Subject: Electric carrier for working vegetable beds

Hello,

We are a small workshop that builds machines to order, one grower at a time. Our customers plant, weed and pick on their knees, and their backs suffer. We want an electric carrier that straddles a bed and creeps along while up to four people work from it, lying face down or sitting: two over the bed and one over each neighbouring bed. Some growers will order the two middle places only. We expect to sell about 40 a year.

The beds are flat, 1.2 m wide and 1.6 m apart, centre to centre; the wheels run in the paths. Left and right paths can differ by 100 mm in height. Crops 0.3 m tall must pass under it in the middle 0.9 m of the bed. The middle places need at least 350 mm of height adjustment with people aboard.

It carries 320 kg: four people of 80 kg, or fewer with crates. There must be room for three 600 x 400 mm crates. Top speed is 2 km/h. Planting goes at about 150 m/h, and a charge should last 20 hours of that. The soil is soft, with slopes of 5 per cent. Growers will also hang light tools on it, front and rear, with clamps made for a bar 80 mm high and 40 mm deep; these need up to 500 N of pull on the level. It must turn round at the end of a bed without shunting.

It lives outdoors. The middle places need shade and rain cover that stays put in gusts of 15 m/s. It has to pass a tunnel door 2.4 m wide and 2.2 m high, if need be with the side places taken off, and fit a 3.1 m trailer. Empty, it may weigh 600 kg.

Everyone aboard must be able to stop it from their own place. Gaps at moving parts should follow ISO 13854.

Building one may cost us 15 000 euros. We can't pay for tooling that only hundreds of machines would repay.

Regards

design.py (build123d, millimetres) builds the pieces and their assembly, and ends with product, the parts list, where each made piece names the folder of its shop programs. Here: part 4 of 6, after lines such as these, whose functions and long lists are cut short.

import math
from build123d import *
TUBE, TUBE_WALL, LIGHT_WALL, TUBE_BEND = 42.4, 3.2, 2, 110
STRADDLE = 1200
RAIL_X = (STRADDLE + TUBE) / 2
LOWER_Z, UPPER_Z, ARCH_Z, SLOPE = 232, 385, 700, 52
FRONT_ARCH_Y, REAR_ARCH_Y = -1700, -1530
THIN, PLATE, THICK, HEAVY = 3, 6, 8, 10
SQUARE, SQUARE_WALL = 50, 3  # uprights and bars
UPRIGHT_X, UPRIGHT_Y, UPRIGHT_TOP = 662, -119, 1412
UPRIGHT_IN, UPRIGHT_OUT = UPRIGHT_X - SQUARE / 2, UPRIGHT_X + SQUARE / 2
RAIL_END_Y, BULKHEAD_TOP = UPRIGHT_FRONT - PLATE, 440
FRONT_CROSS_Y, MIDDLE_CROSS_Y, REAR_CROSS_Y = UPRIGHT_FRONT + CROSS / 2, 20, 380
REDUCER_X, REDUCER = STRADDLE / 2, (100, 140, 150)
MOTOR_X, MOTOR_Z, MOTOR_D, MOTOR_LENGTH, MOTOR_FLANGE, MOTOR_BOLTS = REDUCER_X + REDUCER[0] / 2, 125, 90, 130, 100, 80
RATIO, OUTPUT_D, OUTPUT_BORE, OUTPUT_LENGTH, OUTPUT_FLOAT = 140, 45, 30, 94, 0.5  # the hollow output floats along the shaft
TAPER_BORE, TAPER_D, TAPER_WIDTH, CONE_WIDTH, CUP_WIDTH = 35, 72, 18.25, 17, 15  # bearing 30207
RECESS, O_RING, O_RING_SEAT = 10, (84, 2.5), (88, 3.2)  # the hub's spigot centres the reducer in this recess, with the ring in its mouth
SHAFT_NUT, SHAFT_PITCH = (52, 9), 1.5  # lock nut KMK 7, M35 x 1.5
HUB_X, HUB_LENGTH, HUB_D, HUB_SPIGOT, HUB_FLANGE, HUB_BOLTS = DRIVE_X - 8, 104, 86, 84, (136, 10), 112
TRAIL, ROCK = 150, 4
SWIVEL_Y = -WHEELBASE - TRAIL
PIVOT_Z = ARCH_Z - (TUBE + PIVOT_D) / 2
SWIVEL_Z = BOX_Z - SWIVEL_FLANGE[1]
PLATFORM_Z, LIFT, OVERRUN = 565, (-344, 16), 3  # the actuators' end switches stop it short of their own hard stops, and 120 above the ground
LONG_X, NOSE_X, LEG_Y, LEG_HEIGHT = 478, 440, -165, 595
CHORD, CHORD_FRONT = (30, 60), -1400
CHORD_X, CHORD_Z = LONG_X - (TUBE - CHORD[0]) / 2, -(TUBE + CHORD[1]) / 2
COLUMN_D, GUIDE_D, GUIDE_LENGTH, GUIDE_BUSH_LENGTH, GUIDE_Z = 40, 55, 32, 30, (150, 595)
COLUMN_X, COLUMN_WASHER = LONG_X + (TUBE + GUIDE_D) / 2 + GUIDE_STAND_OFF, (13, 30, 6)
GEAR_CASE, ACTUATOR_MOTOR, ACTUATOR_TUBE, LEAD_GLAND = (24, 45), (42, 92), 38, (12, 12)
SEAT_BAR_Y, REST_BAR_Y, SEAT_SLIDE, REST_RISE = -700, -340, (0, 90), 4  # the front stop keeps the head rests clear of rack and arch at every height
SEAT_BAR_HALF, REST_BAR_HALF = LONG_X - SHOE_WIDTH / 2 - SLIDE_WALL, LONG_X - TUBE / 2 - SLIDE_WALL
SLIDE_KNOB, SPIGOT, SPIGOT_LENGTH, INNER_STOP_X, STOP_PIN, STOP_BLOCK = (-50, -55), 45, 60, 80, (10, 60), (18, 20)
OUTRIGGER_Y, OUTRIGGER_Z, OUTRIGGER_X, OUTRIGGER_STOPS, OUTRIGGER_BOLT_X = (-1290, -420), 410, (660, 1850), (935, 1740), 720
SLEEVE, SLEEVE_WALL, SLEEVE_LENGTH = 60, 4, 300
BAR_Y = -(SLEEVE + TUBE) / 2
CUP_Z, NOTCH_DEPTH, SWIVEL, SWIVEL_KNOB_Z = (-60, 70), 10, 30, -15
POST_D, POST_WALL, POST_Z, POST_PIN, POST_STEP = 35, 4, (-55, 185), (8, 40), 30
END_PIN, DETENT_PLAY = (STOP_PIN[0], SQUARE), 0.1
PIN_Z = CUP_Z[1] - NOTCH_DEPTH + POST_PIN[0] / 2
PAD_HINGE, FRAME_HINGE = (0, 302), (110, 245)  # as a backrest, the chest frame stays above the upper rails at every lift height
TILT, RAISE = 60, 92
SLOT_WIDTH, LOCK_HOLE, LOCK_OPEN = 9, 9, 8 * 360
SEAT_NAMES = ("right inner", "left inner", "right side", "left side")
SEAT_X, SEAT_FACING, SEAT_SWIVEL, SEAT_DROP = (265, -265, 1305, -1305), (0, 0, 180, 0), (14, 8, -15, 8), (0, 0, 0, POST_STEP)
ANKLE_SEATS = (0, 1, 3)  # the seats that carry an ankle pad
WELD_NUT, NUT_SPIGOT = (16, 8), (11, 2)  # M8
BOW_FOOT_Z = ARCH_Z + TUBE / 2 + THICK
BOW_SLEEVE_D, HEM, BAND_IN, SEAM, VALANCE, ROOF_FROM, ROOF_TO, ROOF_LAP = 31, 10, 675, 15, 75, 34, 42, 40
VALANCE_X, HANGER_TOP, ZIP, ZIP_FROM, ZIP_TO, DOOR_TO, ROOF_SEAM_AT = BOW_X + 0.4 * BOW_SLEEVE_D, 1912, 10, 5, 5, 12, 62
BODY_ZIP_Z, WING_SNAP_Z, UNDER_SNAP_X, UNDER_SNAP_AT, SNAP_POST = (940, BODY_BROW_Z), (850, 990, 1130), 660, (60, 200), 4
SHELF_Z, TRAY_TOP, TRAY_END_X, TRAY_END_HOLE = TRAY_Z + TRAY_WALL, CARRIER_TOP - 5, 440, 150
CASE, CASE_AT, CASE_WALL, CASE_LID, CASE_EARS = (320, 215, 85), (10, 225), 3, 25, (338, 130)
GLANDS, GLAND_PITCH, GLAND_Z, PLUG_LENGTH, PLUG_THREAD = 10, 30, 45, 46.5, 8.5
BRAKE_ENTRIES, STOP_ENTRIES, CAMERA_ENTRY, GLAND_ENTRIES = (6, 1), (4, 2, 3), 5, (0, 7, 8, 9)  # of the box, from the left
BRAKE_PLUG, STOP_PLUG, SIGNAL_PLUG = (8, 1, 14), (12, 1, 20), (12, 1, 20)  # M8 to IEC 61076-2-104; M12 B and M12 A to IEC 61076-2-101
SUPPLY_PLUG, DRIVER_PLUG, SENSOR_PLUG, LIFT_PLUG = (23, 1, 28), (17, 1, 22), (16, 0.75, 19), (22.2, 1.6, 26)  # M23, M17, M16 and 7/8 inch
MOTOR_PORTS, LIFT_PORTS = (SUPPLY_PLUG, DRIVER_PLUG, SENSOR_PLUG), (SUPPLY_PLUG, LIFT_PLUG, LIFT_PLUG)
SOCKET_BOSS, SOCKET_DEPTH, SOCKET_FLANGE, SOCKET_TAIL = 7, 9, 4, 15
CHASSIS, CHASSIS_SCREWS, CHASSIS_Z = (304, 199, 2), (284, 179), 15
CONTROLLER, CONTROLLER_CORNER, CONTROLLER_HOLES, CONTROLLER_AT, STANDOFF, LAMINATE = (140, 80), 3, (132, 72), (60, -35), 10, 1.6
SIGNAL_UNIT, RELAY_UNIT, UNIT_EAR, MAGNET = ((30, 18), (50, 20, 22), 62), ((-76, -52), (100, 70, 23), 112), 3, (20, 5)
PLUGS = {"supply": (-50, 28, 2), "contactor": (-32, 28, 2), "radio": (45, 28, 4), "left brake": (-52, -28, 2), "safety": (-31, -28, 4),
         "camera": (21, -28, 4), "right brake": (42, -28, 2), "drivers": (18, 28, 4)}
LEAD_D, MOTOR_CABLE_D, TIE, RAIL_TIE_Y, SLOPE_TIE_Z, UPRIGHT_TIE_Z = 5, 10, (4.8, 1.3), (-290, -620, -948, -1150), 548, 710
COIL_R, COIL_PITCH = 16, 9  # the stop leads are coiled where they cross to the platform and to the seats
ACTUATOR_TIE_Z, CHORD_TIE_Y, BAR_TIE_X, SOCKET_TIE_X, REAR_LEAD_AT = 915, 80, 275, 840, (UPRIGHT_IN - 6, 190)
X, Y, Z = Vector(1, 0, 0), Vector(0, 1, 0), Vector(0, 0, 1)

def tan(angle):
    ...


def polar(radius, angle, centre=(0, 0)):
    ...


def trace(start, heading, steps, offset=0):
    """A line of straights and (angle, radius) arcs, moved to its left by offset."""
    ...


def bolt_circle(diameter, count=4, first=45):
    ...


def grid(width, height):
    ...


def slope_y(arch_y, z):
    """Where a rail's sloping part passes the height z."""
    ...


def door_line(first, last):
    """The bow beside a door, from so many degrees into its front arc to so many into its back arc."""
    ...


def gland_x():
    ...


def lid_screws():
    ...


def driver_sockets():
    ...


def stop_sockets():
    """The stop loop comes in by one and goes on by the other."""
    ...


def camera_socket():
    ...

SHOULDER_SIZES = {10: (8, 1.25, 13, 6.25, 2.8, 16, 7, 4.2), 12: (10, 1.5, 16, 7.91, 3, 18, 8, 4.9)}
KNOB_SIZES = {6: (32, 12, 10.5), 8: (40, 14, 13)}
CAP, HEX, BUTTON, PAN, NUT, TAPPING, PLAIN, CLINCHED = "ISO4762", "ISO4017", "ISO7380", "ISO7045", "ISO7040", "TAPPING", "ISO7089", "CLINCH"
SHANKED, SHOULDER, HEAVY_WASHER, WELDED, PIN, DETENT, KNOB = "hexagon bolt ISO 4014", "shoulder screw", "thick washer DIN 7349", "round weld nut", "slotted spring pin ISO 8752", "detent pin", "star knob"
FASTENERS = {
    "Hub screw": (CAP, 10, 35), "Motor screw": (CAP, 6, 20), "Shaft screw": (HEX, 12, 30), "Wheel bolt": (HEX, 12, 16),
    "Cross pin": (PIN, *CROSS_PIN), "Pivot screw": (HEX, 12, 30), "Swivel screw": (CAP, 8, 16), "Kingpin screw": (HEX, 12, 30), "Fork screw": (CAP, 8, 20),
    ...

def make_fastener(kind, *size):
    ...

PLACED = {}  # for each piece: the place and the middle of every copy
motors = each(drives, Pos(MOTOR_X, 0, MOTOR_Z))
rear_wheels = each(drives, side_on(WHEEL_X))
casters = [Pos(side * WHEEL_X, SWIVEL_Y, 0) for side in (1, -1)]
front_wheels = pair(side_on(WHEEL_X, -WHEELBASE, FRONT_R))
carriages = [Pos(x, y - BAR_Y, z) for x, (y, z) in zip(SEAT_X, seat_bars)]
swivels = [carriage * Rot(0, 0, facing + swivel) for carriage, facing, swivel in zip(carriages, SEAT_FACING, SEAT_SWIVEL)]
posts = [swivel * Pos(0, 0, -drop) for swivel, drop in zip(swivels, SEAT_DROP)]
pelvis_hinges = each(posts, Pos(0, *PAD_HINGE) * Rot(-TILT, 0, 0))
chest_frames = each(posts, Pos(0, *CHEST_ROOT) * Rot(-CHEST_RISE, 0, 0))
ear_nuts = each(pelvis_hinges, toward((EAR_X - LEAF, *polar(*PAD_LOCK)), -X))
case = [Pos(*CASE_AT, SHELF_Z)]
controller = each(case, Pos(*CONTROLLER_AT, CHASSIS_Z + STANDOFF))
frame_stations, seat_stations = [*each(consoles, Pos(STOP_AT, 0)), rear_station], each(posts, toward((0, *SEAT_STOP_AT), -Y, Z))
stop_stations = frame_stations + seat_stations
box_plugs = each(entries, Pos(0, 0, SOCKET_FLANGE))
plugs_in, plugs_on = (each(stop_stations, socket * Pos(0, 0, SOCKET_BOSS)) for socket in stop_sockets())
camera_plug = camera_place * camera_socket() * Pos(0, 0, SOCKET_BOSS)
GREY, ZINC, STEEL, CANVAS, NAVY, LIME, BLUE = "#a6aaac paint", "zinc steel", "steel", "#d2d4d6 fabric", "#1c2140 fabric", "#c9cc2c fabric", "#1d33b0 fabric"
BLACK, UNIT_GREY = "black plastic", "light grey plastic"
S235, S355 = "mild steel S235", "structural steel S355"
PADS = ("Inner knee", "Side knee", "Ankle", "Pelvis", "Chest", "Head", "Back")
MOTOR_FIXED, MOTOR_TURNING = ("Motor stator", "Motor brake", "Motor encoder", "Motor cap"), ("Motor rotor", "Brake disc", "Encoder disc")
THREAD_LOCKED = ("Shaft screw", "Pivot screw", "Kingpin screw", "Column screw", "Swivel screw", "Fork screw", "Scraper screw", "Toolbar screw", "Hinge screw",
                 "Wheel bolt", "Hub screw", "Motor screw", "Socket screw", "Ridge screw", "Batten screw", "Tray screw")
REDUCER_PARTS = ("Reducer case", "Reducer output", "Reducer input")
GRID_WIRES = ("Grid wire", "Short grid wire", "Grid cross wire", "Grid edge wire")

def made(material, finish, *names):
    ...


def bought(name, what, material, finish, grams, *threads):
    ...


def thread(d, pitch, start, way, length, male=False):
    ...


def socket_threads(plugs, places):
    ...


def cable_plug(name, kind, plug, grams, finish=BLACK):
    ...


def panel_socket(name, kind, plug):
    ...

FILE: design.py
def fastener(name, kind, d, length=None):
    grams = round(make_fastener(*FASTENERS[name]).volume * 0.00785, 1)
    if kind == SHANKED:
        return bought(name, f"{kind} M{d} x {length}, 8.8", "steel", ZINC, grams, thread(d, 2.5, (0, 0, -length), Z, 2 * d + 25, True))
    if kind == SHOULDER:
        thread_d, pitch, tail, _, neck, *_ = SHOULDER_SIZES[d]
        return bought(name, f"{kind} {d} x {length}, M{thread_d}, ISO 7379, 12.9", "steel", ZINC, grams, thread(thread_d, pitch, (0, 0, -neck), -Z, tail - neck, True))
    if kind == HEAVY_WASHER:
        return bought(name, f"{kind} for M{d}", "steel", ZINC, grams)
    if kind == WELDED:
        return bought(name, f"{kind} M{d} with spigot", "steel", ZINC if name == "Ear nut" else GREY, grams, thread(d, 1.25, (0, 0, WELD_NUT[1]), -Z, WELD_NUT[1] + NUT_SPIGOT[1]))
    if kind == PIN:
        return bought(name, f"{kind} {d} x {length}, heavy duty", "spring steel", ZINC, grams)
    if kind == DETENT:
        return bought(name, f"{kind} {d} x {length} with ring", "steel", ZINC, grams)
    if kind == KNOB:
        pitch, grams = {6: (1, 14), 8: (1.25, 29)}[d]
        return bought(name, f"{kind} {KNOB_SIZES[d][0]}, M{d}x{length} stud, DIN 6336", "plastic", BLACK, grams, thread(d, pitch, (0, 0, 0), -Z, length, True))
    return {name: {"bought": f"{kind} {'' if kind == TAPPING else 'M'}{d}" + (f"x{length}" if length else "") + " with thread lock" * (name in THREAD_LOCKED)}}

def pieces():
    motor = "brushless motor 48 V 500 W 3000 rpm IP65 with spring brake 24 V 2 N m and hand release, Hall sensors, encoder and flying leads"
    reducer = f"right-angle reducer {RATIO}:1, 250 N m, hollow shaft {OUTPUT_BORE}, centring recess {HUB_SPIGOT}"
    actuator = "electric linear actuator 24 V, 6000 N, 5 mm/s, stroke 400, self-locking, with fork ends, hand crank socket, Hall sensor and end switches set 360 apart"
    lugged, ribbed = "pneumatic wheel 510 x 150 with directional lugs on an 8 inch rim, 4 x 100, 350 kg", "pneumatic wheel 360 x 150 with ribs on a 6 inch rim, 250 kg"
    taper, ball = "taper roller bearing 30207 35 x 72 x 18.25", "ball bearing 6308-2RS 40 x 90 x 23"
    door_zip = f"an open-ended coil zip no. 8, cut to {trace(*door_line(ZIP_FROM, ZIP_TO), -VALANCE - ZIP).length:.0f}"
    brake_kind, stop_kind, camera_kind = "M8, 3 poles, 3 A", "M12 B-coded, 5 poles, 4 A", "M12 A-coded, 5 poles, 4 A"
    stop, box = "latching mushroom stop button in a 68 mm box, IP65, two break contacts, two M12 B sockets", "polycarbonate enclosure 320 x 215 x 110 IP65"
    return {
        **made(S355, GREY, "Lower rail", "Upper rail", "Upright", "Outer axle arch", "Inner axle arch", "Right long tube", "Left long tube", "Lower chord", "Outrigger bar", "Outrigger socket",
               "Drive plate", "Fork crown", "Fork leg", "Caster floor", "Platform web", "Seat bar", "Seat sleeve", "Seat socket", "Pivot boss", "Guide housing",
               "Arch stiffener", "Tray cross tube", "Step plate", "Axle strap", "Pivot sleeve", "Actuator lug", "Guide lug"),
        **made(S235, GREY, "Bulkhead", "Upright collar", "Foot plate", "Motor guard", "Mudguard", "Carrier side", "Front cross tube", "Top tube", "Handle", "Grab rail",
               "Right side guard", "Left side guard", "Slide stop", "Front side plate", "Short side plate", "Slanted side plate", "Socket plate", "Socket gusset", "Crate arm plate", "Crate arm",
               "Console", "Stop shelf", "Camera shelf", "Right column bracket", "Left column bracket", "Hoop collar",
               "Pivot plate", "Right rack bracket", "Left rack bracket", "Bow arm", "Bow socket", "Bow lug", "Axle gusset", "Caster deck", "Fork brow",
               "Scraper", "Toolbar plate", "Toolbar gusset", "Front toolbar", "Rear toolbar", "Rest bar", "Rest plate", "Slide cheek", "Slide spigot", "Knee arm", "Knee plate", "Hoop", "Bow", "Equipment tray", "Tray end"),
        **made(S355, ZINC, "Seat post", "Chest frame", "Hub housing", "Swivel housing", "Hinge bush", "Hub spacer", "Fork spacer"),
        **made(S235, ZINC, "Seat beam", "Seat gusset", "Seat cheek", "Seat stop plate", "Right pad ear", "Left pad ear", "Chest plate", "Head spacer", "End washer", "Toolbar backing", "Chassis plate",
               "Rack rim", "Rack rung", "Rack wire", "Rack tab", *GRID_WIRES, "Grid tab"),
        **made(S355, STEEL, "Cone spacer", "Kingpin spacer"),
        **made("alloy steel 42CrMo4", "chrome", "Pivot pin"),
        **made("steel C45", ZINC, "Wheel shaft", "Kingpin"),
        **made("hardened shaft steel", "chrome", "Guide column"),
        **made("aluminium 6063-T6", "aluminium", "Batten", "Ridge batten"),
        **made("acetal (POM)", BLACK, "Slide shoe"),
        **made("plywood", "black paint", *[f"{pad} board" for pad in PADS]),
        **made("foam", "grey foam", *[f"{pad} foam" for pad in PADS]),
        **made("fabric", BLUE, *[f"{pad} cover" for pad in PADS[:2]]),
        **made("fabric", LIME, *[f"{pad} cover" for pad in PADS[2:]], "Side band", "Front band", "Wing band"),
        **made("fabric", CANVAS, "Roof panel", "Roof seam", "Roof band", "Valance"),
        **made("fabric", "#aeb3b6 fabric", "Blind", "Right side door", "Left side door", "Blind strap", "Strap tail", "Leg strap", "Door strap", "Door hanger"),
        **made("fabric", NAVY, "Body wrap", "Body side", "Body front", "Right body wing", "Left body wing", "Right upright cover", "Left upright cover"),
        **made("FR4", "green plastic", "Controller board"),
        **bought("Motor stator", motor, "aluminium", "black paint", 2400),
        **bought("Motor rotor", motor, "steel", STEEL, 1100),
        **bought("Motor brake", motor, "steel", STEEL, 650),
        **bought("Brake disc", motor, "steel", STEEL, 60),
        **bought("Motor encoder", motor, "plastic", BLACK, 40),
        **bought("Encoder disc", motor, "aluminium", "aluminium", 7),
        **bought("Motor cap", motor, "aluminium", "black paint", 150),
        **bought("Reducer case", reducer, "aluminium", "aluminium", 4600, *[thread(10, 1.5, (REDUCER[0] / 2, *at), -X, 20) for at in bolt_circle(HUB_BOLTS)],
                 *[thread(6, 1, (*at, MOTOR_Z), -Z, 14) for at in grid(MOTOR_BOLTS, MOTOR_BOLTS)]),
        **bought("Reducer output", reducer, "steel", STEEL, 720),
        **bought("Reducer input", reducer, "steel", STEEL, 500),
        **bought("Taper bearing cup", taper, "steel", STEEL, 106),
        **bought("Taper bearing cone", taper, "steel", STEEL, 214),
        **bought("Hub seal", "rotary shaft seal 50 x 72 x 8 type AS nbr", "rubber NBR", "black rubber", 37),
        **bought("Shaft key", "parallel key DIN6885 A 8 x 7 x 50", "steel", STEEL, 21),
        **bought("Shaft nut", "self-locking bearing nut KMK 7, M35 x 1.5", "steel", STEEL, 70, thread(TAPER_BORE, SHAFT_PITCH, (0, 0, 0), Z, SHAFT_NUT[1])),
        **bought("Right rear rim", f"right-hand {lugged}", "steel", "#c8cacb paint", 3000),
        **bought("Right rear tyre", f"right-hand {lugged}", "rubber", "#26241f rubber", 4500),
        **bought("Left rear rim", f"left-hand {lugged}", "steel", "#c8cacb paint", 3000),
        **bought("Left rear tyre", f"left-hand {lugged}", "rubber", "#26241f rubber", 4500),
        **bought("Front rim", ribbed, "steel", "#b5281f paint", 1700),
        **bought("Front tyre", ribbed, "rubber", "#3a342c rubber", 2100),
        **bought("Kingpin bearing outer", ball, "steel", STEEL, 390),
        **bought("Kingpin bearing inner", ball, "steel", STEEL, 250),
        "Wheel bearing outer": {"bought": "BEARING 6204"},
        "Wheel bearing inner": {"bought": "BEARING 6204"},
        **bought("Pivot bush", "flanged plain bush 35 x 39 x 26, flange 47, plastic", "plastic", BLACK, 10),
        **bought("Guide bush", "flanged plain bush 40 x 44 x 30, flange 52, plastic", "plastic", BLACK, 13),
        **bought("Column washer", "thick washer DIN 7349 for M12", "steel", ZINC, 27),
        **bought("Thrust washer", "plastic washer 14.2 x 24 x 1, nylon", "PA6", "white plastic", 0.3),
        **bought("Clamp washer", "plastic washer M8, 8.4 x 24 x 2, wide, nylon", "PA6", "white plastic", 0.9),
        **bought("Actuator housing", actuator, "aluminium", "aluminium", 1776),
        **bought("Actuator rod", actuator, "stainless steel", "stainless steel", 1004),
        **bought("Toolbar plug", "tube plug 80 x 40 for 3 mm wall", "plastic", "grey plastic", 16),
        **bought("Bar plug", "tube plug 50 x 50 for 3 mm wall", "plastic", "grey plastic", 12),
        **bought("Chord plug", "tube plug 60 x 30 for 3 mm wall", "plastic", "grey plastic", 9),
        **bought("Knee arm plug", "tube plug 30 x 20 for 2 mm wall", "plastic", "grey plastic", 4),
        **bought("Post plug", "ribbed tube plug 35 for 4 mm wall", "plastic", BLACK, 6),
        **bought("Frame plug", "ribbed tube plug 20 for 3 mm wall", "plastic", BLACK, 2),
        **bought("Rivet nut", "blind rivet nut M6, flat head, sheet 0.5-3, steel", "steel", ZINC, 4.3, thread(6, 1, (0, 0, -7.5), -Z, 6.5)),
        **bought("Rail tie", "cable tie 4.8 x 200, nylon, UV-stabilised", "plastic", BLACK, 1.5),
        **bought("Upright tie", "cable tie 4.8 x 300, nylon, UV-stabilised", "plastic", BLACK, 2),
        **bought("Socket tie", "cable tie 4.8 x 300, nylon, UV-stabilised", "plastic", BLACK, 2),
        **bought("Chord tie", "cable tie 4.8 x 300, nylon, UV-stabilised", "plastic", BLACK, 2),
        **bought("Bar tie", "cable tie 4.8 x 300, nylon, UV-stabilised", "plastic", BLACK, 2),
        **bought("Actuator tie", "cable tie 4.8 x 200, nylon, UV-stabilised", "plastic", BLACK, 1.5),
        **bought("Bow sleeve", "tubular polyester webbing 50 mm, by the metre", "fabric", CANVAS, 210),
        **bought("Buckle", "side-release buckle 25", "plastic", BLACK, 9),
        **bought("Valance zip", f"valance half of {door_zip}", "fabric", CANVAS, 20),
        **bought("Right door zip", f"slider half of {door_zip}", "fabric", CANVAS, 20),
        **bought("Left door zip", f"slider half of {door_zip}", "fabric", CANVAS, 20),
        **bought("Body zip", "half of an open-ended coil zip no. 8, 255 long", "fabric", NAVY, 3),
        **bought("Cover snap", "rivet-on snap 15", "stainless steel", "stainless steel", 2),
        **bought("Press stud", "press stud 15 with self-tapping screw 4.2 x 11", "stainless steel", "stainless steel", 4, thread(4.2, -1.4, (0, 0, 0), -Z, 11, True)),
        **bought("Battery", "lithium-ion battery 48 V 1890 Wh with protection board, thermistor, charging socket and 40 A output", "plastic", "dark grey plastic", 8000),
        **bought("Battery plug", "two-pole battery plug 50 A, keyed", "plastic", "red plastic", 45),
        **bought("Control box", box, "PC", UNIT_GREY, 570, *[thread(4, 0.7, (*at, z), -Z, 12) for places, z in ((grid(*CHASSIS_SCREWS), CHASSIS_Z), (lid_screws(), CASE[2])) for at in places],
                 *[thread(16, 1.5, (x, -CASE[1] / 2, GLAND_Z), Y, CASE_WALL) for x in gland_x()]),
        **bought("Control box lid", "lid with gasket for a " + box, "PC", UNIT_GREY, 330),
        **bought("Isolator switch", "battery master switch 48 V 100 A with a two-screw flange, gasket and M6 studs, IP65", "plastic", "red plastic", 110),
        **bought("Main fuse", "MIDI fuse 58 V 40 A in its holder", "plastic", BLACK, 40),
        **bought("Contactor", "DC contactor 48 V 80 A with 24 V coil, mirror contact and precharge resistor", "plastic", BLACK, 350),
        **bought("Converter", "DC/DC converter 48 V to 24 V 72 W, potted", "aluminium", "aluminium", 170),
        **bought("Radio receiver", "safety radio receiver 868 MHz 24 V, PL d, with two stop contacts, a start contact and CAN output", "plastic", BLACK, 50),
        **bought("Safety relay", "two-channel safety relay 24 V 2 W, PL e, with cross-fault detection, monitored reset and two force-guided outputs 6 A", "plastic", "yellow plastic", 190),
        **bought("Distribution block", "two-pole distribution block 80 A with 58 V blade fuses 20 A, 20 A, 10 A and, on a feed of its own, 3 A", "plastic", BLACK, 90),
        **bought("Signal block", "four-pole spring terminal block 10 A, four clamps a pole", "plastic", UNIT_GREY, 25),
        **bought("Motor driver", "brushless motor driver 48 V 30 A with CAN and enable input, IP65", "aluminium", "aluminium", 1100, *socket_threads(MOTOR_PORTS, driver_sockets())),
        **bought("Lift driver", "two-channel DC motor driver, 48 V in, 2 x 24 V 6 A out, with current limit, CAN and Hall inputs, IP65", "aluminium", "aluminium", 1000,
                 *socket_threads(LIFT_PORTS, driver_sockets())),
        **bought("Stop box", stop, "plastic", "yellow plastic", 150, *socket_threads([STOP_PLUG] * 2, stop_sockets())),
        **bought("Stop button", stop, "plastic", "red plastic", 40),
        **bought("Row camera", "row guidance camera 24 V 3 W with CAN, M12 A socket, IP67", "aluminium", GREY, 260, *socket_threads([SIGNAL_PLUG], [camera_socket()])),
        **cable_plug("Brake plug", brake_kind, BRAKE_PLUG, 10),
        **cable_plug("Stop plug", stop_kind, STOP_PLUG, 20),
        **cable_plug("Bridge plug", f"{stop_kind}, with poles 1-2 and 3-4 linked", STOP_PLUG, 20),
        **cable_plug("Signal plug", camera_kind, SIGNAL_PLUG, 20),
        **cable_plug("Supply plug", "M23, 2 power and 4 signal contacts, 30 A", SUPPLY_PLUG, 45),
        **cable_plug("Driver plug", "M17, 3 power contacts and earth, 20 A", DRIVER_PLUG, 30),
        **cable_plug("Sensor plug", "M16, 12 poles, 3 A", SENSOR_PLUG, 25),
        **cable_plug("Lift plug", "7/8 inch, 5 poles, 9 A", LIFT_PLUG, 40),
        **panel_socket("Brake socket", brake_kind, BRAKE_PLUG),
        **panel_socket("Stop socket", stop_kind, STOP_PLUG),
        **panel_socket("Panel socket", camera_kind, SIGNAL_PLUG),
        **bought("Remote control", "safety radio remote control 868 MHz with two-channel stop button and start key", "plastic", "dark grey plastic", 240),
        "Remote magnet": {"bought": "MAGNET {}x{}".format(*MAGNET)},
        "Cable gland": {"bought": "GLAND M16"},
        "Hub ring": {"bought": "ORING {}x{}".format(*O_RING)},
        "Standoff": {"bought": f"STANDOFF M3x{STANDOFF}"},
        **{name: fastener(name, *size)[name] for name, size in FASTENERS.items()},
    }


# ======================================================================== Bodies, joins and joints

SIDES = ("right", "left")


def named(*names):
    """Every copy of these pieces; a name with its number stands for itself."""
    return [copy for name in names for copy in ([f"{name}-{k + 1}" for k in range(len(PLACED[name]))] if name in PLACED else [name])]


def share(index, units):
    """Picks the copies that belong to one of several like units."""
    return lambda *names: [copy for alike in map(named, names) for copy in alike[index * len(alike) // units:(index + 1) * len(alike) // units]]


def pad(*kinds):
    return [f"{kind} {layer}" for kind in kinds for layer in ("board", "foam", "cover")]


def rear_wheel(k):
    """Its rim and its tyre."""
    return [f"{SIDES[k].capitalize()} rear {part}-1" for part in ("rim", "tyre")]


def knee_pad(seat):
    return share(seat % 2, 2)(*pad(PADS[seat // 2]))


def ankle_pad(seat):
    """Its three layers, then its screws."""
    return share(ANKLE_SEATS.index(seat), len(ANKLE_SEATS))(*pad("Ankle"), "Ankle screw") if seat in ANKLE_SEATS else []


def stop_station(k):
    """Its box and button, its two screws, and its two plugs."""
    stop_plugs = named("Stop plug", "Bridge plug")[len(STOP_ENTRIES):]
    return [*share(k, len(stop_stations))("Stop box", "Stop button", "Stop screw"), *stop_plugs[k::len(stop_stations)]]


def bodies():
    found = {"frame": ["Lower rail-1"]}
    for k, side in enumerate(SIDES):
        own = share(k, 2)
        found[f"{side} rear wheel"] = [*own("Wheel shaft", "Shaft key", "Shaft nut", "Reducer output", "Taper bearing cone", "Cone spacer", "Shaft screw", "Wheel bolt"), *rear_wheel(k), f"End washer-{k + 1}"]
        found[f"{side} rotor"] = own(*MOTOR_TURNING, "Reducer input")
        found[f"{side} caster"] = [*own("Kingpin", "Kingpin bearing inner", "Kingpin spacer", "Kingpin screw", "Fork crown", "Fork leg", "Fork brow", "Fork screw", "Scraper", "Scraper screw",
                                        "Wheel bearing inner", "Hub spacer", "Fork spacer", "Axle bolt", "Axle nut"), f"End washer-{k + 3}"]
        found[f"{side} front wheel"] = own("Front rim", "Front tyre", "Wheel bearing outer")
    found["axle"] = named("Outer axle arch", "Inner axle arch", "Axle strap", "Axle gusset", "Caster floor", "Caster deck", "Pivot plate", "Pivot boss", "Pivot bush",
                          "Swivel housing", "Swivel screw", "Kingpin bearing outer")
    found["platform"] = named("Right long tube", "Left long tube", "Lower chord", "Platform web", "Guide lug", "Guide housing", "Guide bush", "Keeper pin", "Toolbar plate", "Toolbar gusset", "Front toolbar", "Rear toolbar",
                              "Toolbar backing", "Toolbar screw", "Toolbar plug", "Rest bar", "Rest plate", *GRID_WIRES, "Grid tab", "Grid screw", "Grid nut",
                              "Actuator rod", "Rod bolt", "Rod washer", "Rod nut", "Slide stop", "Chord plug", "Chord tie", "Bar tie")
    found["seat slide"] = named("Seat bar", "Slide cheek", "Slide spigot", "Slide shoe", "Shoe bolt", "Shoe nut", "Slide nut", "Slide knob", "Inner stop pin")
    for k, seat in enumerate(SEAT_NAMES):
        own = share(k, 4)
        found[f"{seat} carriage"] = own("Seat sleeve", "Seat socket", "Knee arm", "Knee arm plug", "Knee plate", "Seat nut", "Seat knob", "Knee screw") + knee_pad(k) + ankle_pad(k)
        found[f"{seat} post"] = own("Seat post", "Post pin", "Post plug", "Seat beam", "Seat gusset", "Seat cheek", "Seat stop plate", "Thrust washer", "Hinge bush", "Hinge screw",
                                    "Clamp washer", "Hinge washer", "Hinge knob") + stop_station(len(frame_stations) + k)
        found[f"{seat} pelvis pad"] = own("Right pad ear", "Left pad ear", "Ear nut", "Ear screw", *pad("Pelvis"))
        found[f"{seat} pad lock"] = own("Lock knob")
        found[f"{seat} chest rest"] = own("Chest frame", "Frame plug", "Chest plate", "Head spacer", "Chest screw", "Head screw", "Back screw", *pad("Chest", "Head", "Back"))
    return found


def joined(kind, first, *others):
    """Joins the copies of first to those of the others in turn: one to one, or each to its share."""
    found = []
    for other in others:
        a, b = (named(name) if isinstance(name, str) else name for name in (first, other))
        count = max(len(a), len(b))
        found += [[a[k * len(a) // count], b[k * len(b) // count], kind] for k in range(count)]
    return found


def joins():
    long_tubes, side_guards = named("Right long tube", "Left long tube"), named("Right side guard", "Left side guard")
    wings, upright_covers = named("Right body wing", "Left body wing"), named("Right upright cover", "Left upright cover")
    long_wires, zips = named("Grid wire"), named("Body zip")
    on_tabs = [long_wires[-1], long_wires[0]], [long_wires[-2], long_wires[1]]
    on_rails = ("Bulkhead", "Front side plate", "Short side plate", "Slanted side plate", "Socket plate", "Crate arm plate", "Bow arm", "Right rack bracket", "Left rack bracket", "Pivot sleeve")
    return [
        *joined("weld", "Lower rail", *on_rails, "Foot plate", "Step plate", "Arch stiffener-2"),
        *joined("weld", "Upper rail", *on_rails, "Console", "Arch stiffener-1"),
        *joined("weld", "Upright", "Bulkhead", "Foot plate", "Upright collar", "Carrier side", "Front cross tube", "Top tube", "Handle", "Grab rail", named("Right column bracket", "Left column bracket"), side_guards),
        *joined("weld", "Drive plate", "Bulkhead", "Foot plate", "Motor guard"),
        *joined("weld", "Mudguard", "Motor guard"),
        *joined("weld", "Carrier side", "Tray cross tube-1", "Tray cross tube-2", "Handle", "Bow lug"),
        *joined("weld", "Tray cross tube-1", "Actuator lug"),
        *joined("weld", "Step plate", side_guards),
        *joined("weld", ["Front side plate-1", "Socket plate-1", "Front side plate-2", "Socket plate-2"], "Outrigger socket", "Socket gusset"),
        *joined("weld", "Outrigger socket", "Socket gusset", "Socket nut"),
        *joined("weld", "Carrier side-1", "Stop shelf"),
        *joined("weld", "Crate arm plate", "Crate arm"),
        *joined("weld", "Pivot sleeve", "Arch stiffener"),
        *joined("weld", "Bow arm", "Bow socket"),
        *joined("weld", "Bow arm-1", "Camera shelf"),
        *joined("weld", "Hoop", "Hoop collar"),
        *joined("weld", "Equipment tray", "Tray end"),
        *joined("weld", "Axle strap", "Outer axle arch", "Inner axle arch"),
        *joined("weld", "Outer axle arch", "Caster deck", "Pivot plate-1", "Pivot boss", "Axle gusset-1", "Axle gusset-3"),
        *joined("weld", "Inner axle arch", "Caster deck", "Pivot plate-2", "Pivot boss", "Axle gusset-2", "Axle gusset-4"),
        *joined("weld", "Axle gusset", "Caster deck", "Caster floor"),
        *joined("weld", "Pivot boss", "Pivot plate"),
        *joined("weld", "Fork leg", "Fork crown", "Fork brow"),
        *joined("weld", long_tubes, "Lower chord", "Platform web", "Guide lug", "Toolbar gusset", "Rest plate", named("Toolbar plate")[:2]),
        *joined("weld", "Guide housing", "Guide lug"),
        *joined("weld", "Lower chord", "Platform web", "Rest plate", "Slide stop", named("Toolbar plate")[2:]),
        *joined("weld", "Toolbar gusset", named("Toolbar plate")[:2]),
        *joined("weld", "Rest bar", "Rest plate"),
        *joined("weld", "Slide spigot", named("Slide cheek")[::2]),
        *joined("weld", "Slide nut", named("Slide cheek")[1::2]),
        # Grid and rack are resistance-welded at every crossing, of which those along the edges and at the tabs are listed
        *joined("weld", "Grid edge wire-1", "Grid wire", "Short grid wire"),
        *joined("weld", "Grid edge wire-2", "Short grid wire"),
        *joined("weld", "Grid cross wire", *[[wire] for wire in long_wires[::4]]),
        *joined("weld", "Grid cross wire-1", [wire for wire in long_wires if wire not in long_wires[::4]]),
        *joined("weld", "Grid tab", *on_tabs),
        *joined("weld", "Rack rim", "Rack rung", "Rack wire"),
        *joined("weld", "Rack tab", ["Rack wire-9", "Rack wire-1"], ["Rack wire-8", "Rack wire-2"]),
        *joined("weld", "Seat sleeve", "Seat socket", "Knee arm", named("Seat nut")[::2]),
        *joined("weld", "Seat socket", named("Seat nut")[1::2]),
        *joined("weld", "Right pad ear", "Ear nut"),
        *joined("weld", "Knee arm", "Knee plate"),
        *joined("weld", "Seat post", "Seat beam", "Seat gusset"),
        *joined("weld", "Seat beam", "Seat gusset", "Seat cheek", "Seat stop plate"),
        *joined("weld", "Chest frame", "Chest plate", "Head spacer"),
        *joined("press", "Hub housing", "Taper bearing cup", "Hub seal"),
        *joined("press", "Wheel shaft", "Taper bearing cone"),
        *joined("press", "Swivel housing", "Kingpin bearing outer"),
        *joined("press", "Front rim", "Wheel bearing outer"),
        *joined("press", "Pivot boss", "Pivot bush"),
        *joined("press", "Guide housing", "Guide bush"),
        # Spring pins grip by their slot's spring and tube plugs by their ribs, which are both left out
        *joined("press", long_tubes, "Keeper pin"),
        *joined("press", "Cross pin", "Pivot sleeve", "Pivot pin"),
        *joined("press", "Seat post", "Post plug"),
        *joined("press", "Seat bar", "Inner stop pin"),
        *joined("press", named("Outrigger bar")[::2], "Side stop pin"),
        *joined("press", "Chest frame", "Frame plug"),
        *joined("press", "Knee arm", "Knee arm plug"),
        *joined("press", "Lower chord", "Chord plug"),
        *joined("press", "Toolbar plug", ["Front toolbar-1", "Rear toolbar-1"] * 2),
        *joined("press", "Bar plug", named("Outrigger bar", "Crate arm")),
        *joined("crimp", "Rivet nut", named("Tray cross tube") * 2),  # set, each folds into a collar behind the wall, which is left out
        *joined("press", "Equipment tray", "Battery nut"),
        *joined("press", "Chassis plate", "Standoff", "Unit nut"),
        *joined("press", "Battery", "Battery plug"),  # plugged in by hand, and held by its sprung contacts
        *joined("snap", "Seat post", "Post pin"),
        *joined("snap", named("Outrigger bar")[::2], "End stop pin"),
        *joined("magnet", "Remote magnet", "Console-2"),
        *joined("glue", "Remote magnet", "Remote control"),
        *[join for kind in PADS for join in joined("glue", f"{kind} board", f"{kind} foam", f"{kind} cover")],  # a cover's hem is stapled under its board
        *joined("sew", "Bow sleeve", "Roof band", "Valance"),
        *joined("sew", "Roof band", "Roof panel", "Leg strap"),
        *joined("sew", "Roof panel", "Roof seam", "Blind", "Blind strap"),
        *joined("sew", "Blind", "Blind strap"),
        *joined("sew", "Valance", "Valance zip", "Door hanger"),
        *joined("sew", "Strap tail", named("Blind strap")[:2]),
        *joined("sew", "Buckle", named("Blind strap", "Leg strap")),
        *joined("sew", named("Right side door", "Left side door"), "Door hanger", named("Right door zip", "Left door zip"), "Door strap"),
        *joined("tie", "Door strap", "Grab rail"),
        *joined("tie", "Leg strap", "Bow arm"),
        *joined("tie", "Rail tie", "Upper rail"),
        *joined("tie", "Upright tie", "Upright"),
        *joined("tie", "Socket tie", named("Outrigger socket")[::2]),
        *joined("tie", named("Actuator tie", "Chord tie", "Bar tie"), ["Actuator housing-1", "Lower chord-1", "Rest bar-1"]),
        *joined("sew", "Body side", "Body wrap", "Side band", zips[::2]),
        *joined("sew", "Body front", "Front band", wings),
        *joined("sew", wings, "Wing band", upright_covers, zips[1::2]),
        # A snap's post is rolled over behind the cloth, which is left out
        *joined("crimp", wings, named("Cover snap")[:2 * len(WING_SNAP_Z)]),
        *joined("crimp", "Body wrap", named("Cover snap")[2 * len(WING_SNAP_Z):]),
    ]


def joint(name, kind, on, at, axis, moves=None, **words):
    return {"name": name, "type": kind, "on": on, "moves": moves or name, "at": list(at), "axis": list(axis), **words}


def cross_slide_range(seat):
    """From stop to stop, along x."""
    inner, outer = (INNER_STOP_X + STOP_PIN[0] / 2, SEAT_BAR_HALF) if seat < 2 else (OUTRIGGER_STOPS[0] + STOP_PIN[0] / 2, OUTRIGGER_STOPS[1] - 0.75 * END_PIN[0])
    return sorted(math.copysign(x, SEAT_X[seat]) - SEAT_X[seat] for x in (inner + SLEEVE_LENGTH / 2, outer - SLEEVE_LENGTH / 2))


def joints():
    # The seat slide, the pelvis pads and the chest rests have a knob on each side, of which one is listed
    found = [
        joint("lift", "slide", "frame", (COLUMN_X, LEG_Y, PLATFORM_Z + GUIDE_Z[0]), Z, "platform", range=list(LIFT)),
        joint("seat slide", "slide", "platform", (LONG_X, SEAT_BAR_Y, PLATFORM_Z), Y, range=list(SEAT_SLIDE), holds_by=["Slide knob-1", "Lower chord-1"]),
        joint("axle", "hinge", "frame", (0, SWIVEL_Y, PIVOT_Z), Y, range=[-ROCK, ROCK], holds_by="load"),
    ]
    for k, side in enumerate(SIDES):
        found += [
            joint(f"{side} drive", "hinge", "frame", rear_wheels[k].position, X, f"{side} rear wheel"),
            joint(f"{side} rotor", "hinge", "frame", motors[k].position, Z),
            joint(f"{side} caster", "hinge", "axle", casters[k].position + Z * SWIVEL_Z, Z),
            joint(f"{side} front wheel", "hinge", f"{side} caster", front_wheels[k].position, X),
        ]
    for k, seat in enumerate(SEAT_NAMES):
        own, across = share(k, 4), Plane(posts[k]).x_dir
        bar = "Seat bar-1" if k < 2 else f"Outrigger bar-{2 * k - 3}"
        # An inner seat swings toward its neighbour once that one is swung away.
        aside = {"after": {f"{SEAT_NAMES[1 - k]} swivel": (2 * k - 1) * SWIVEL - SEAT_SWIVEL[1 - k]}} if k < 2 else {}
        found += [
            joint(f"{seat} cross slide", "slide", "seat slide" if k < 2 else "frame", carriages[k].position + Y * BAR_Y, X, f"{seat} carriage", range=cross_slide_range(k), holds_by=[own("Seat knob")[0], bar]),
            joint(f"{seat} swivel", "hinge", f"{seat} carriage", posts[k].position, Z, f"{seat} post", range=[end - SEAT_SWIVEL[k] for end in (-SWIVEL, SWIVEL)], holds_by=[own("Seat knob")[1], *own("Seat post")], **aside),
            joint(f"{seat} pelvis pad", "hinge", f"{seat} post", pelvis_hinges[k].position, across, range=[0, TILT], holds_by=[*own("Lock knob"), own("Seat cheek")[0]], after={f"{seat} pad lock": LOCK_OPEN}),
            joint(f"{seat} pad lock", "screw", f"{seat} pelvis pad", ear_nuts[k].position, -across, pitch=1.25, range=[0, 2 * LOCK_OPEN], comes_out=True),
            joint(f"{seat} chest rest", "hinge", f"{seat} post", (posts[k] * Pos(0, *FRAME_HINGE)).position, -across, range=[0, RAISE], holds_by=[own("Hinge washer")[1], own("Chest plate")[0]]),
        ]
    return found


def stops():
    found = [
        ("seat slide", SEAT_SLIDE[0], "Slide shoe-2", "Slide stop-1"), ("seat slide", SEAT_SLIDE[1], "Slide shoe-2", "Slide stop-2"),
        ("axle", -ROCK, "Outer axle arch-1", "Right rack bracket-1"), ("axle", ROCK, "Outer axle arch-1", "Left rack bracket-1"),
    ]
    ends = (("Inner stop pin-1", "Slide cheek-1"), ("Slide cheek-3", "Inner stop pin-2"), ("Side stop pin-1", "End stop pin-1"), ("End stop pin-2", "Side stop pin-2"))
    for k, seat in enumerate(SEAT_NAMES):
        own = share(k, 4)
        found += [(f"{seat} cross slide", at, *own("Seat sleeve"), end) for at, end in zip(cross_slide_range(k), ends[k])]
        found += [(f"{seat} swivel", end - SEAT_SWIVEL[k], *own("Post pin", "Seat socket")) for end in (-SWIVEL, SWIVEL)]
        found += [(f"{seat} pelvis pad", at, *own("Left pad ear"), own("Hinge knob")[0]) for at in (0, TILT)]
        found += [(f"{seat} pad lock", 0, *own("Lock knob", "Ear nut"))]
        found += [(f"{seat} chest rest", at, own("Chest plate")[0], own("Hinge knob")[1]) for at in (0, RAISE)]
    return [{"joint": name, "at": at, "between": between} for name, at, *between in found]


# ======================================================================== Order of assembly


def placed(copy):
    name, number = copy.rsplit("-", 1)
    return PLACED[name][int(number) - 1]


def step(what, way, travel):
    return {"put": what, "from": [round(v, 6) for v in way], "travel": travel}


def steps(names, way_of, travel):
    """A step for each piece's copies that come from the same way."""
    found = {}
    for copy in named(*names):
        found.setdefault((copy.rsplit("-", 1)[0], *[round(v, 5) for v in way_of(*placed(copy))]), []).append(copy)
    return [step(alike, way, travel) for (_, *way), alike in found.items()]


def put(way, *names, travel=100):
    """Copies on the right come from that way, and those on the left from its mirror image."""
    return steps(names, lambda place, middle: (math.copysign(1, middle.X + 1) * way.X, way.Y, way.Z), travel)


def fit(*names, axis=Z, travel=100):
    """Each copy comes along an axis of its own."""
    return steps(names, lambda place, middle: (place * Pos(axis)).position - place.position, travel)


def unit(parts, axis=Z, travel=100):
    """The parts of a bought unit go in together, along an axis of the first."""
    return [fit(parts[0], axis=axis, travel=travel)[0] | {"put": parts}]


def group(name, way, travel, first, *rest):
    """Built aside on its first piece, then put in as one."""
    return [{"group": name, "steps": [{"put": first if isinstance(first, list) else [first]}, *rest]}, step([f"@{name}"], way, travel)]


def upholstered(layers, way, travel=100):
    board, foam, cover = layers
    return group(board.replace("board", "pad").lower(), way, travel, board, *fit(foam, cover))


def frame_steps():
    return [
        {"put": ["Lower rail-1"]}, *put(Y, "Bulkhead"), *put(Z, "Upper rail", travel=600), *put(Y, "Upright", "Carrier side"), *put(-Z, "Foot plate"),
        *put(Z, "Front cross tube", "Top tube", "Tray cross tube", "Handle", "Upright collar", "Bow lug", "Stop shelf", travel=250), *put(-X, "Right column bracket", "Left column bracket"), *put(-Z, "Actuator lug"),
        *put(X, "Drive plate", "Motor guard", "Mudguard", "Grab rail"), *put(-Y, "Right side guard", "Left side guard"), *put(-Z, "Step plate"),
        *put(X, "Front side plate", "Short side plate", "Slanted side plate", "Socket plate", "Outrigger socket", "Socket gusset", "Crate arm plate", "Crate arm", travel=250), *fit("Socket nut"),
        *put(-Y, "Arch stiffener"), *put(Y, "Console"), *put(Y, "Pivot sleeve", travel=300), *put(Z, "Bow arm", "Bow socket", "Right rack bracket", "Left rack bracket"), *put(-Z, "Camera shelf"),
        *fit("Pivot pin", travel=400), *fit("Cross pin", travel=60),
    ]


def drive_steps(k):
    own, out = share(k, 2), X * (1 - 2 * k)
    inner, outer = map(list, zip(own("Taper bearing cup"), own("Taper bearing cone")))
    return [
        *group(f"{SIDES[k]} hub", out, 300, own("Hub housing"), *unit(outer), *put(X, *own("Hub seal")), *fit(*own("Wheel shaft"), travel=250),
               *put(-X, *own("Cone spacer"), travel=200), *unit(inner, travel=200), *put(-X, *own("Shaft nut"), travel=200)),
        step(own("Hub ring"), -out, 150), step(own(*REDUCER_PARTS), -out, 150), *fit(*own("Hub screw"), travel=150), *put(-X, *own("Shaft key"), f"End washer-{k + 1}"), *fit(*own("Shaft screw")),
        *unit(own(*MOTOR_FIXED, *MOTOR_TURNING)), *fit(*own("Motor screw"), travel=400), *unit(rear_wheel(k), travel=200), *fit(*own("Wheel bolt")),
    ]


def caster_steps(k):
    own, side = share(k, 2), SIDES[k]
    lower, upper = map(list, zip(own("Kingpin bearing outer"), own("Kingpin bearing inner")))
    near, far = map(list, zip(own("Wheel bearing outer"), own("Wheel bearing inner")))
    return [
        *group(f"{side} swivel", -Z, 120, own("Swivel housing"), *unit(lower, -Z), *fit(*own("Kingpin spacer")), *unit(upper), *put(-Z, *own("Kingpin")), *fit(f"End washer-{k + 3}", *own("Kingpin screw"))),
        *fit(*own("Swivel screw")),
        *group(f"{side} fork", -Z, 100, own("Fork crown"), *put(-Z, *own("Fork leg")), *fit(*own("Fork brow", "Scraper", "Scraper screw"))), *fit(*own("Fork screw")),
        *group(f"{side} front wheel", -Z, 250, own("Front rim", "Front tyre"), *unit(far), *fit(*own("Hub spacer")), *unit(near), *fit(*own("Fork spacer"))),
        *fit(*own("Axle bolt"), travel=260), *fit(*own("Axle nut")),
    ]


def axle_steps():
    gussets = named("Axle gusset")
    return [
        *group("front axle", -Y, 450, "Outer axle arch-1", *put(-Z, "Caster deck"), *put(Z, "Inner axle arch", "Axle strap-1"), *put(-Z, "Axle strap-2", "Caster floor"), *put(Y, *gussets[::2], "Pivot plate-1"),
               *put(-Y, *gussets[1::2], "Pivot plate-2"), *fit("Pivot boss", "Pivot bush", travel=160), *caster_steps(0), *caster_steps(1)),
        *fit("End washer-5", "Pivot screw"),
    ]


def toolbar_steps(k):
    """The middle screws draw the backings up to the wall, where the other screws find them."""
    own = share(k, 2)
    screws = own("Toolbar screw")
    return [*put(Y * (2 * k - 1), ("Front toolbar", "Rear toolbar")[k]), *put(X, *own("Toolbar backing"), travel=500), *fit(*screws[::5]), *fit(*[screw for screw in screws if screw not in screws[::5]], travel=40)]


def platform_steps():
    """The platform is built up on its own, and the frame is hoisted over it."""
    ends = named("Toolbar plate")
    build = [{"put": ["Rest bar-1"]}, *put(X, "Rest plate", "Right long tube", "Left long tube"), *put(-Z, "Lower chord", "Slide stop"), *put(Y, "Platform web", *ends[2:]), *put(-Y, *ends[:2]),
             *put(Z, "Toolbar gusset"), *put(X, "Guide lug", "Guide housing"), *fit("Guide bush", "Keeper pin", "Chord plug"), *toolbar_steps(0), *toolbar_steps(1), *fit("Toolbar plug"),
             *group("grid", Z, 100, "Grid edge wire-1", *put(Z, "Grid wire", "Short grid wire"), *put(-Z, "Grid edge wire-2", "Grid cross wire", "Grid tab")), *fit("Grid screw", "Grid nut"), *slide_steps()]
    return [
        {"group": "platform", "steps": build}, {"put": ["@platform"], "path": [[0, 100, 0], [0, 0, -1200]]},
        *fit("Guide column", travel=1050), *fit("Column washer", "Column screw"),
        *[step(share(k, 2)("Actuator housing", "Actuator rod"), Y, 150) for k in range(2)],
        *fit("Lug spacer", "Lug bolt", "Lug washer", "Lug nut", "Rod bolt", travel=60), *fit("Rod washer", "Rod nut", travel=30),
    ]


def carriage_steps(k, travel):
    own, seat = share(k, 4), SEAT_NAMES[k]
    return group(f"{seat} carriage", X * (-1) ** k, travel, own("Seat sleeve"), *put(Y, *own("Seat socket")), *put(Z, *own("Knee arm", "Knee plate")), *fit(*own("Seat nut", "Knee arm plug")),
                 *upholstered(knee_pad(k), Z), *(upholstered(ankle_pad(k)[:3], Z) if k in ANKLE_SEATS else []), *fit(*own("Knee screw"), *ankle_pad(k)[3:]))


def stop_steps(k):
    parts = stop_station(k)
    # On the arch, the plugs come down behind the rail and then go in from the side.
    plugs = [{"put": parts[4:], "path": [[20 * (-1) ** k, 0, 0], [0, 120, 0], [0, 0, 300]]}] if k < len(SIDES) else fit(*parts[4:], travel=20)
    return [*unit(parts[:2]), *fit(*parts[2:4]), *plugs]


def post_steps(k):
    own, seat = share(k, 4), SEAT_NAMES[k]
    below_pad, above_frame = -Plane(pelvis_hinges[k]).z_dir, Plane(chest_frames[k]).z_dir
    board, *soft = own(*pad("Pelvis"))
    return [
        *group(f"{seat} post", Z, 150, own("Seat post"), *put(Z, *own("Seat beam", "Seat gusset", "Seat cheek", "Seat stop plate"), travel=200), *fit(*own("Post pin", "Post plug")),
               *stop_steps(len(frame_stations) + k),
               *group(f"{seat} pelvis pad", Z, 250, board, *fit(*soft), *group(f"{seat} lock ear", below_pad, 100, own("Right pad ear"), *fit(*own("Ear nut"))),
                      step(own("Left pad ear"), below_pad, 100), *fit(*own("Ear screw"))),
               *group(f"{seat} chest rest", Z, 350, own("Chest frame"), *put(-Z, *own("Chest plate")), *fit(*own("Head spacer"), axis=Y), *fit(*own("Frame plug")),
                      *upholstered(own(*pad("Back")), -above_frame), *fit(*own("Back screw")),
                      *upholstered(own(*pad("Chest")), above_frame), *upholstered(own(*pad("Head")), above_frame), *fit(*own("Chest screw", "Head screw"))),
               *put(Z, *own("Thrust washer")[:2], travel=250), *put(-Z, *own("Clamp washer"), *own("Thrust washer")[2:], travel=150),
               *fit(*own("Hinge bush")[:2], *own("Hinge screw")[:2], travel=40),
               *fit(*own("Hinge bush")[2:], *own("Hinge screw")[2:], *own("Hinge washer", "Hinge knob", "Lock knob"), travel=40)),
        *fit(*own("Seat knob"), travel=40),
    ]


def slide_steps():
    cheeks = named("Slide cheek")
    return [
        *group("seat slide", Z, 200, "Seat bar-1", *fit("Inner stop pin"), *carriage_steps(0, 420), *carriage_steps(1, 420),
               *[line for k, side in enumerate(SIDES) for line in group(f"{side} slide end", X * (-1) ** k, 100, cheeks[2 * k], *put(-X, f"Slide spigot-{k + 1}"))]),
        *put(X, "Slide shoe", travel=60), *[line for k, side in enumerate(SIDES) for line in group(f"{side} slide clamp", X * (-1) ** k, 60, cheeks[2 * k + 1], *fit(f"Slide nut-{k + 1}"))],
        *fit("Shoe bolt", travel=70), *fit("Shoe nut", "Slide knob", travel=30),
    ]


def outrigger_steps():
    return [*put(X, "Outrigger bar", travel=250), *fit("Outrigger bolt", "Outrigger washer", "Outrigger nut", "Socket screw", "Side stop pin")]


def seat_steps():
    return [
        *carriage_steps(2, 800), *carriage_steps(3, 900), *fit("End stop pin", "Bar plug"),
        *[line for k in range(4) for line in post_steps(k)],
    ]


def electric_steps():
    return [
        *fit("Rivet nut"),
        *group("tray", -Z, 280, "Equipment tray-1", *put(X, "Tray end"), *fit("Battery nut"),
               *group("control box", Z, 300, "Control box-1", *fit("Cable gland"),
                      *group("chassis", Z, 120, "Chassis plate-1", *put(-Z, "Standoff", "Unit nut"),
                             *fit("Controller board", "Board screw", "Main fuse", "Contactor", "Converter", "Radio receiver", "Distribution block", "Signal block", "Safety relay", "Unit screw")),
                      *fit("Chassis screw", "Brake socket", "Stop socket", "Panel socket"),
                      # The master switch is wired while the lid lies open, on leads that are long enough for that.
                      *group("lid", Z, 100, "Control box lid-1", *fit("Isolator switch", "Isolator screw", "Isolator washer", "Isolator nut")), *fit("Lid screw")),
               *fit("Motor driver", "Lift driver", "Shelf screw", "Shelf nut", travel=260)),
        *fit("Tray screw", travel=70), *fit("Battery", "Battery knob", travel=280), *fit("Battery plug", axis=-Z, travel=60),
        *[line for k in range(len(frame_stations)) for line in stop_steps(k)], *fit("Row camera", "Camera screw"),
        *fit(*named("Stop plug")[:len(STOP_ENTRIES)], "Brake plug", "Signal plug", "Supply plug", "Driver plug", "Sensor plug", "Lift plug", travel=20),
        *group("remote", Y, 100, "Remote control-1", *fit("Remote magnet", axis=-Z)), {"put": named("Rail tie", "Upright tie", "Socket tie", "Actuator tie", "Chord tie", "Bar tie"), "in_place": "tied"},
    ]


def cloth_steps():
    """Both covers of the body and the roof are sewn on the bench; the bows are threaded into the finished roof."""
    zips, snaps = named("Body zip"), named("Cover snap")
    front_cover = [{"put": ["Body front-1"]}, *put(-Y, "Front band", "Right body wing", "Left body wing", "Wing band", "Right upright cover", "Left upright cover", *zips[1::2]),
                   *fit(*snaps[:2 * len(WING_SNAP_Z)])]
    return [
        *group("rear cover", Y, 800, "Body wrap-1", *put(X, "Body side", *zips[::2], "Side band"), *fit(*snaps[2 * len(WING_SNAP_Z):])),
        {"group": "front cover", "steps": front_cover}, {"put": ["@front cover"], "path": [[0, -20, 0], [0, 0, 750]]}, *fit("Press stud"),
        *group("hoop", Z, 200, "Hoop-1", *put(-Z, "Hoop collar", travel=250)), *fit("Hoop bolt", "Hoop washer", "Hoop nut"),
        *group("canopy", Z, 200, "Roof panel-1", *put(Z, "Roof seam"), *put(X, "Roof band", "Bow sleeve", "Valance", "Valance zip", "Door hanger"), *put(-Y, "Leg strap"),
               *[line for side in SIDES for line in group(f"{side} door", -Z, 150, f"{side.capitalize()} side door-1", *put(Z, f"{side.capitalize()} door zip", travel=950))],
               *fit("Blind", axis=X), {"put": named("Blind strap"), "in_place": "tied"}, *fit("Strap tail", "Buckle", axis=Y),
               {"put": ["Bow-1"], "along": "Bow sleeve-1"}, *put(-X, "Ridge batten", "Batten", travel=1600), {"put": ["Bow-2"], "along": "Bow sleeve-2"}, *fit("Batten screw")),
        *fit("Bow bolt", "Bow nut", "Ridge screw", travel=60), {"put": named("Door strap"), "in_place": "tied"},
        *group("rack", -Y, 800, "Rack rim-1", *put(Z, "Rack rung", "Rack wire"), *put(-Z, "Rack tab")), *fit("Rack screw", "Rack nut", travel=30),
    ]


# ======================================================================== Cables


def drawn(d, points, finish, on):
    return {"d": d, "finish": finish, "through": [[on, [round(v, 2) for v in at], [round(v, 3) for v in way.normalized()]] for at, way in points]}

def cable(d, *corners, finish="black rubber", on="frame"):
    """A cable on one body, which rounds its corners at a little over three diameters."""
    corners = [Vector(corner) for corner in corners]
    points = [(corners[0], corners[1] - corners[0])]
    for before, corner, after in zip(corners, corners[1:], corners[2:]):
        come, go = (corner - before).normalized(), (after - corner).normalized()
        reach = 3.3 * d * tan(come.get_angle(go) / 2)
        points += [(corner - come * reach, come), (corner + go * reach, go)]
    points.append((corners[-1], corners[-1] - corners[-2]))
    return drawn(d, points, finish, on)


def coil(start, way, across, aside, turns, on="frame"):
    """A coiled stretch of lead, which turns off its way across and winds aside; each turn draws out by 60."""
    centre, points = Vector(start) + (way + across + aside) * COIL_R, []
    for k in range(4 * turns + 1):
        cos, sin = polar(COIL_R, 90 * k)
        points.append((centre - aside * cos + across * sin + way * (k * COIL_PITCH / 4), (across * cos + aside * sin) * math.tau + way * COIL_PITCH))
    return drawn(LEAD_D, [(Vector(start), way), *points, (points[-1][0] + (way + across) * COIL_R, way)], "black rubber", on)


def in_one(*stretches):
    """One lead from stretches that lie on different bodies."""
    return stretches[0] | {"through": [point for stretch in stretches for point in stretch["through"]]}


def in_box(x, y, z):
    return case[0].position + (x, y, z)


def terminal(part, dx=0, dy=0):
    (x, y), size, _ = part
    return in_box(x + dx, y + dy, CHASSIS_Z + CHASSIS[2] + size[2])


def plug(name):
    return controller[0].position + (*PLUGS[name][:2], LAMINATE)


def above(point, height):
    return Vector(point.X, point.Y, SHELF_Z + height)


def ahead(point, y):
    return Vector(point.X, y, point.Z)


def jumper(d, start, end, height, colour="black"):
    """A lead that arches from one terminal to another inside the control box."""
    return cable(d, start, above(start, height), above(end, height), end, finish=f"{colour} plastic")


def plug_end(place):
    return (place * Pos(0, 0, PLUG_LENGTH)).position


def to_socket(start, entry, height):
    """A lead from a terminal to the tail of a socket in the box's wall."""
    tail = in_box(gland_x()[entry], SOCKET_TAIL - CASE[1] / 2, GLAND_Z)
    return cable(3, start, above(start, height), above(tail + Y * 11, height), tail + Y * 11, tail, finish="black plastic")


def from_socket(entry, y):
    """The first corners of a lead that is plugged into the box."""
    start = plug_end(box_plugs[entry])
    return [start, ahead(start, y)]


def inlet(entry):
    """Where a cable's sheath ends, behind its gland."""
    return in_box(gland_x()[entry], 14 - CASE[1] / 2, GLAND_Z)


def core(d, start, height, end, colour):
    """One of the leads that a cable splits into behind its gland."""
    return cable(d, start, start + Y * 20, above(start + Y * 20, height), above(end, height), end, finish=f"{colour} plastic")


def down_upright(corners, side, x, y, z):
    """Across until it is past the platform's web, then to the upright and down it."""
    last = corners[-1]
    return [*corners, (side * COLUMN_X, last.Y, last.Z), (side * x, y, last.Z), (side * x, y, z)]


def on_slope(side, z, beside=0):
    return Vector(side * (STRADDLE - LEAD_D) / 2, slope_y(REAR_ARCH_Y, z) + beside / 2, z + beside)


def along_rail(corners, side, beside=0):
    """Down the inside of the upright, over the bulkhead, and down to the inside of the upper rail."""
    over = BULKHEAD_TOP + 30
    run = [(RAIL_END_Y - 30, over), (RAIL_END_Y - 110, UPPER_Z)]
    return [*down_upright(corners, side, UPRIGHT_IN - LEAD_D / 2, UPRIGHT_Y + 2 * beside, over + beside), *[(side * (STRADDLE - LEAD_D) / 2, y + beside / 2, z + beside) for y, z in run]]


def under_seat_stop(seat, plugs):
    """The last stretch of a lead, up to one of the plugs of a seat's stop button."""
    end = plug_end(plugs[len(frame_stations) + seat])
    return end - Z * 30, end


def up_to_seat(seat, side, come):
    """It comes from that way, rises between a knee arm and the socket, and has slack for the post's swivel and heights."""
    corner = carriages[seat].position + (side * 75, 0, -5)
    return [cable(LEAD_D, corner + come * 25, corner, corner + Z * 70, on=f"{SEAT_NAMES[seat]} carriage"), cable(LEAD_D, *under_seat_stop(seat, plugs_in), on=f"{SEAT_NAMES[seat]} post")]


def side_stop_chain(k, side):
    """From the box to the button on the arch, and back down the rail and along the outrigger to the side seat's."""
    low, high = sorted(map(plug_end, (plugs_in[k], plugs_on[k])), key=lambda end: end.Z)
    leave, over, inside, behind = ARCH_Z - TUBE_BEND, OUTRIGGER_Z + 2, side * (STRADDLE / 2 - 2 * LEAD_D), OUTRIGGER_Y[0] + (SLEEVE + LEAD_D) / 2
    return [
        cable(LEAD_D, *along_rail(from_socket(STOP_ENTRIES[k], -24), side), on_slope(side, UPPER_Z), on_slope(side, leave), (side * (RAIL_X - 60), high.Y, high.Z), high),
        in_one(cable(LEAD_D, low, (side * (RAIL_X - 70), low.Y, low.Z), on_slope(side, leave - 10, -LEAD_D), on_slope(side, over + LEAD_D, -LEAD_D), (inside, behind + 42, over),
                     (side * (SOCKET_TIE_X - 70), behind + 42, over), (side * (SOCKET_TIE_X - 25), behind, over), (side * (SOCKET_TIE_X + 5), behind, over)),
               coil((side * (SOCKET_TIE_X + 25), behind + 2, over), X * side, -Z, Y, 9), *up_to_seat(2 + k, -side, X * -side)),
    ]


def inner_stop_chain():
    """From the box to the rear button, down behind the right actuator to the platform, and on to the inner seats' buttons."""
    (x, y), (near, far) = REAR_LEAD_AT, sorted(map(plug_end, (plugs_in[2], plugs_on[2])), key=lambda end: end.X)
    start, beside_actuator, high = from_socket(STOP_ENTRIES[2], -32), MIDDLE_CROSS_Y + (ACTUATOR_TUBE + LEAD_D) / 2, ACTUATOR_TIE_Z + 30
    beside_chord, chord_z, under_bar = CHORD_X - (CHORD[0] + LEAD_D) / 2, PLATFORM_Z + CHORD_Z, PLATFORM_Z + REST_RISE - (SQUARE + LEAD_D) / 2
    return [
        cable(LEAD_D, *start, (x, start[1].Y, start[1].Z), (x, y, start[1].Z), (x, y, near.Z), ahead(near, y), near),
        in_one(cable(LEAD_D, far, ahead(far, y - 10), (x, y - 10, far.Z), (x, y - 10, high), (LONG_X, beside_actuator + 50, high), (LONG_X, beside_actuator, high), (LONG_X, beside_actuator, ACTUATOR_TIE_Z - 10)),
               coil((LONG_X, beside_actuator, ACTUATOR_TIE_Z - 20), -Z, X, Y, 12),
               cable(LEAD_D, (beside_chord, CHORD_TIE_Y + 30, PLATFORM_Z), (beside_chord, CHORD_TIE_Y + 30, chord_z), (beside_chord, REST_BAR_Y + 70, chord_z), (BAR_TIE_X + 110, REST_BAR_Y, under_bar),
                     (BAR_TIE_X - 75, REST_BAR_Y, under_bar), (BAR_TIE_X - 75, REST_BAR_Y - 30, under_bar), on="platform"),
               coil((BAR_TIE_X - 75, REST_BAR_Y - 40, under_bar), -Y, -X, Z, 4, "platform"), *up_to_seat(0, -1, Y)),
        in_one(cable(LEAD_D, *under_seat_stop(0, plugs_on)[::-1], on=f"{SEAT_NAMES[0]} post"), coil((COIL_R + 3 * COIL_PITCH, SEAT_BAR_Y - 45, PLATFORM_Z + 90), -X, Y, Z, 6, "seat slide"),
               cable(LEAD_D, *under_seat_stop(1, plugs_in), on=f"{SEAT_NAMES[1]} post")),
    ]


def camera_lead():
    end, under = plug_end(camera_plug), BOW_FOOT_Z - THICK - 12
    return cable(LEAD_D, *along_rail(from_socket(CAMERA_ENTRY, -14), 1, LEAD_D), on_slope(1, UPPER_Z, LEAD_D), on_slope(1, SLOPE_TIE_Z + 25, LEAD_D), (RAIL_X - 40, REAR_ARCH_Y - 20, SLOPE_TIE_Z + 30),
                 (RAIL_X + 20, REAR_ARCH_Y - 50, under), (end.X, end.Y + 25, under), ahead(end, end.Y + 25), end)


def lanyard(seat):
    """It keeps a side seat's height pin with its post."""
    ring_tip, beam = TUBE / 2 + 33.5, POST_Z[1] - SEAT_DROP[seat]
    corners = [(ring_tip, PIN_Z), (ring_tip + 40, PIN_Z), (ring_tip + 40, beam)]
    return cable(1.5, *[(swivels[seat] * Pos(x, 0, z)).position for x, z in corners], finish="stainless steel", on=f"{SEAT_NAMES[seat]} post")
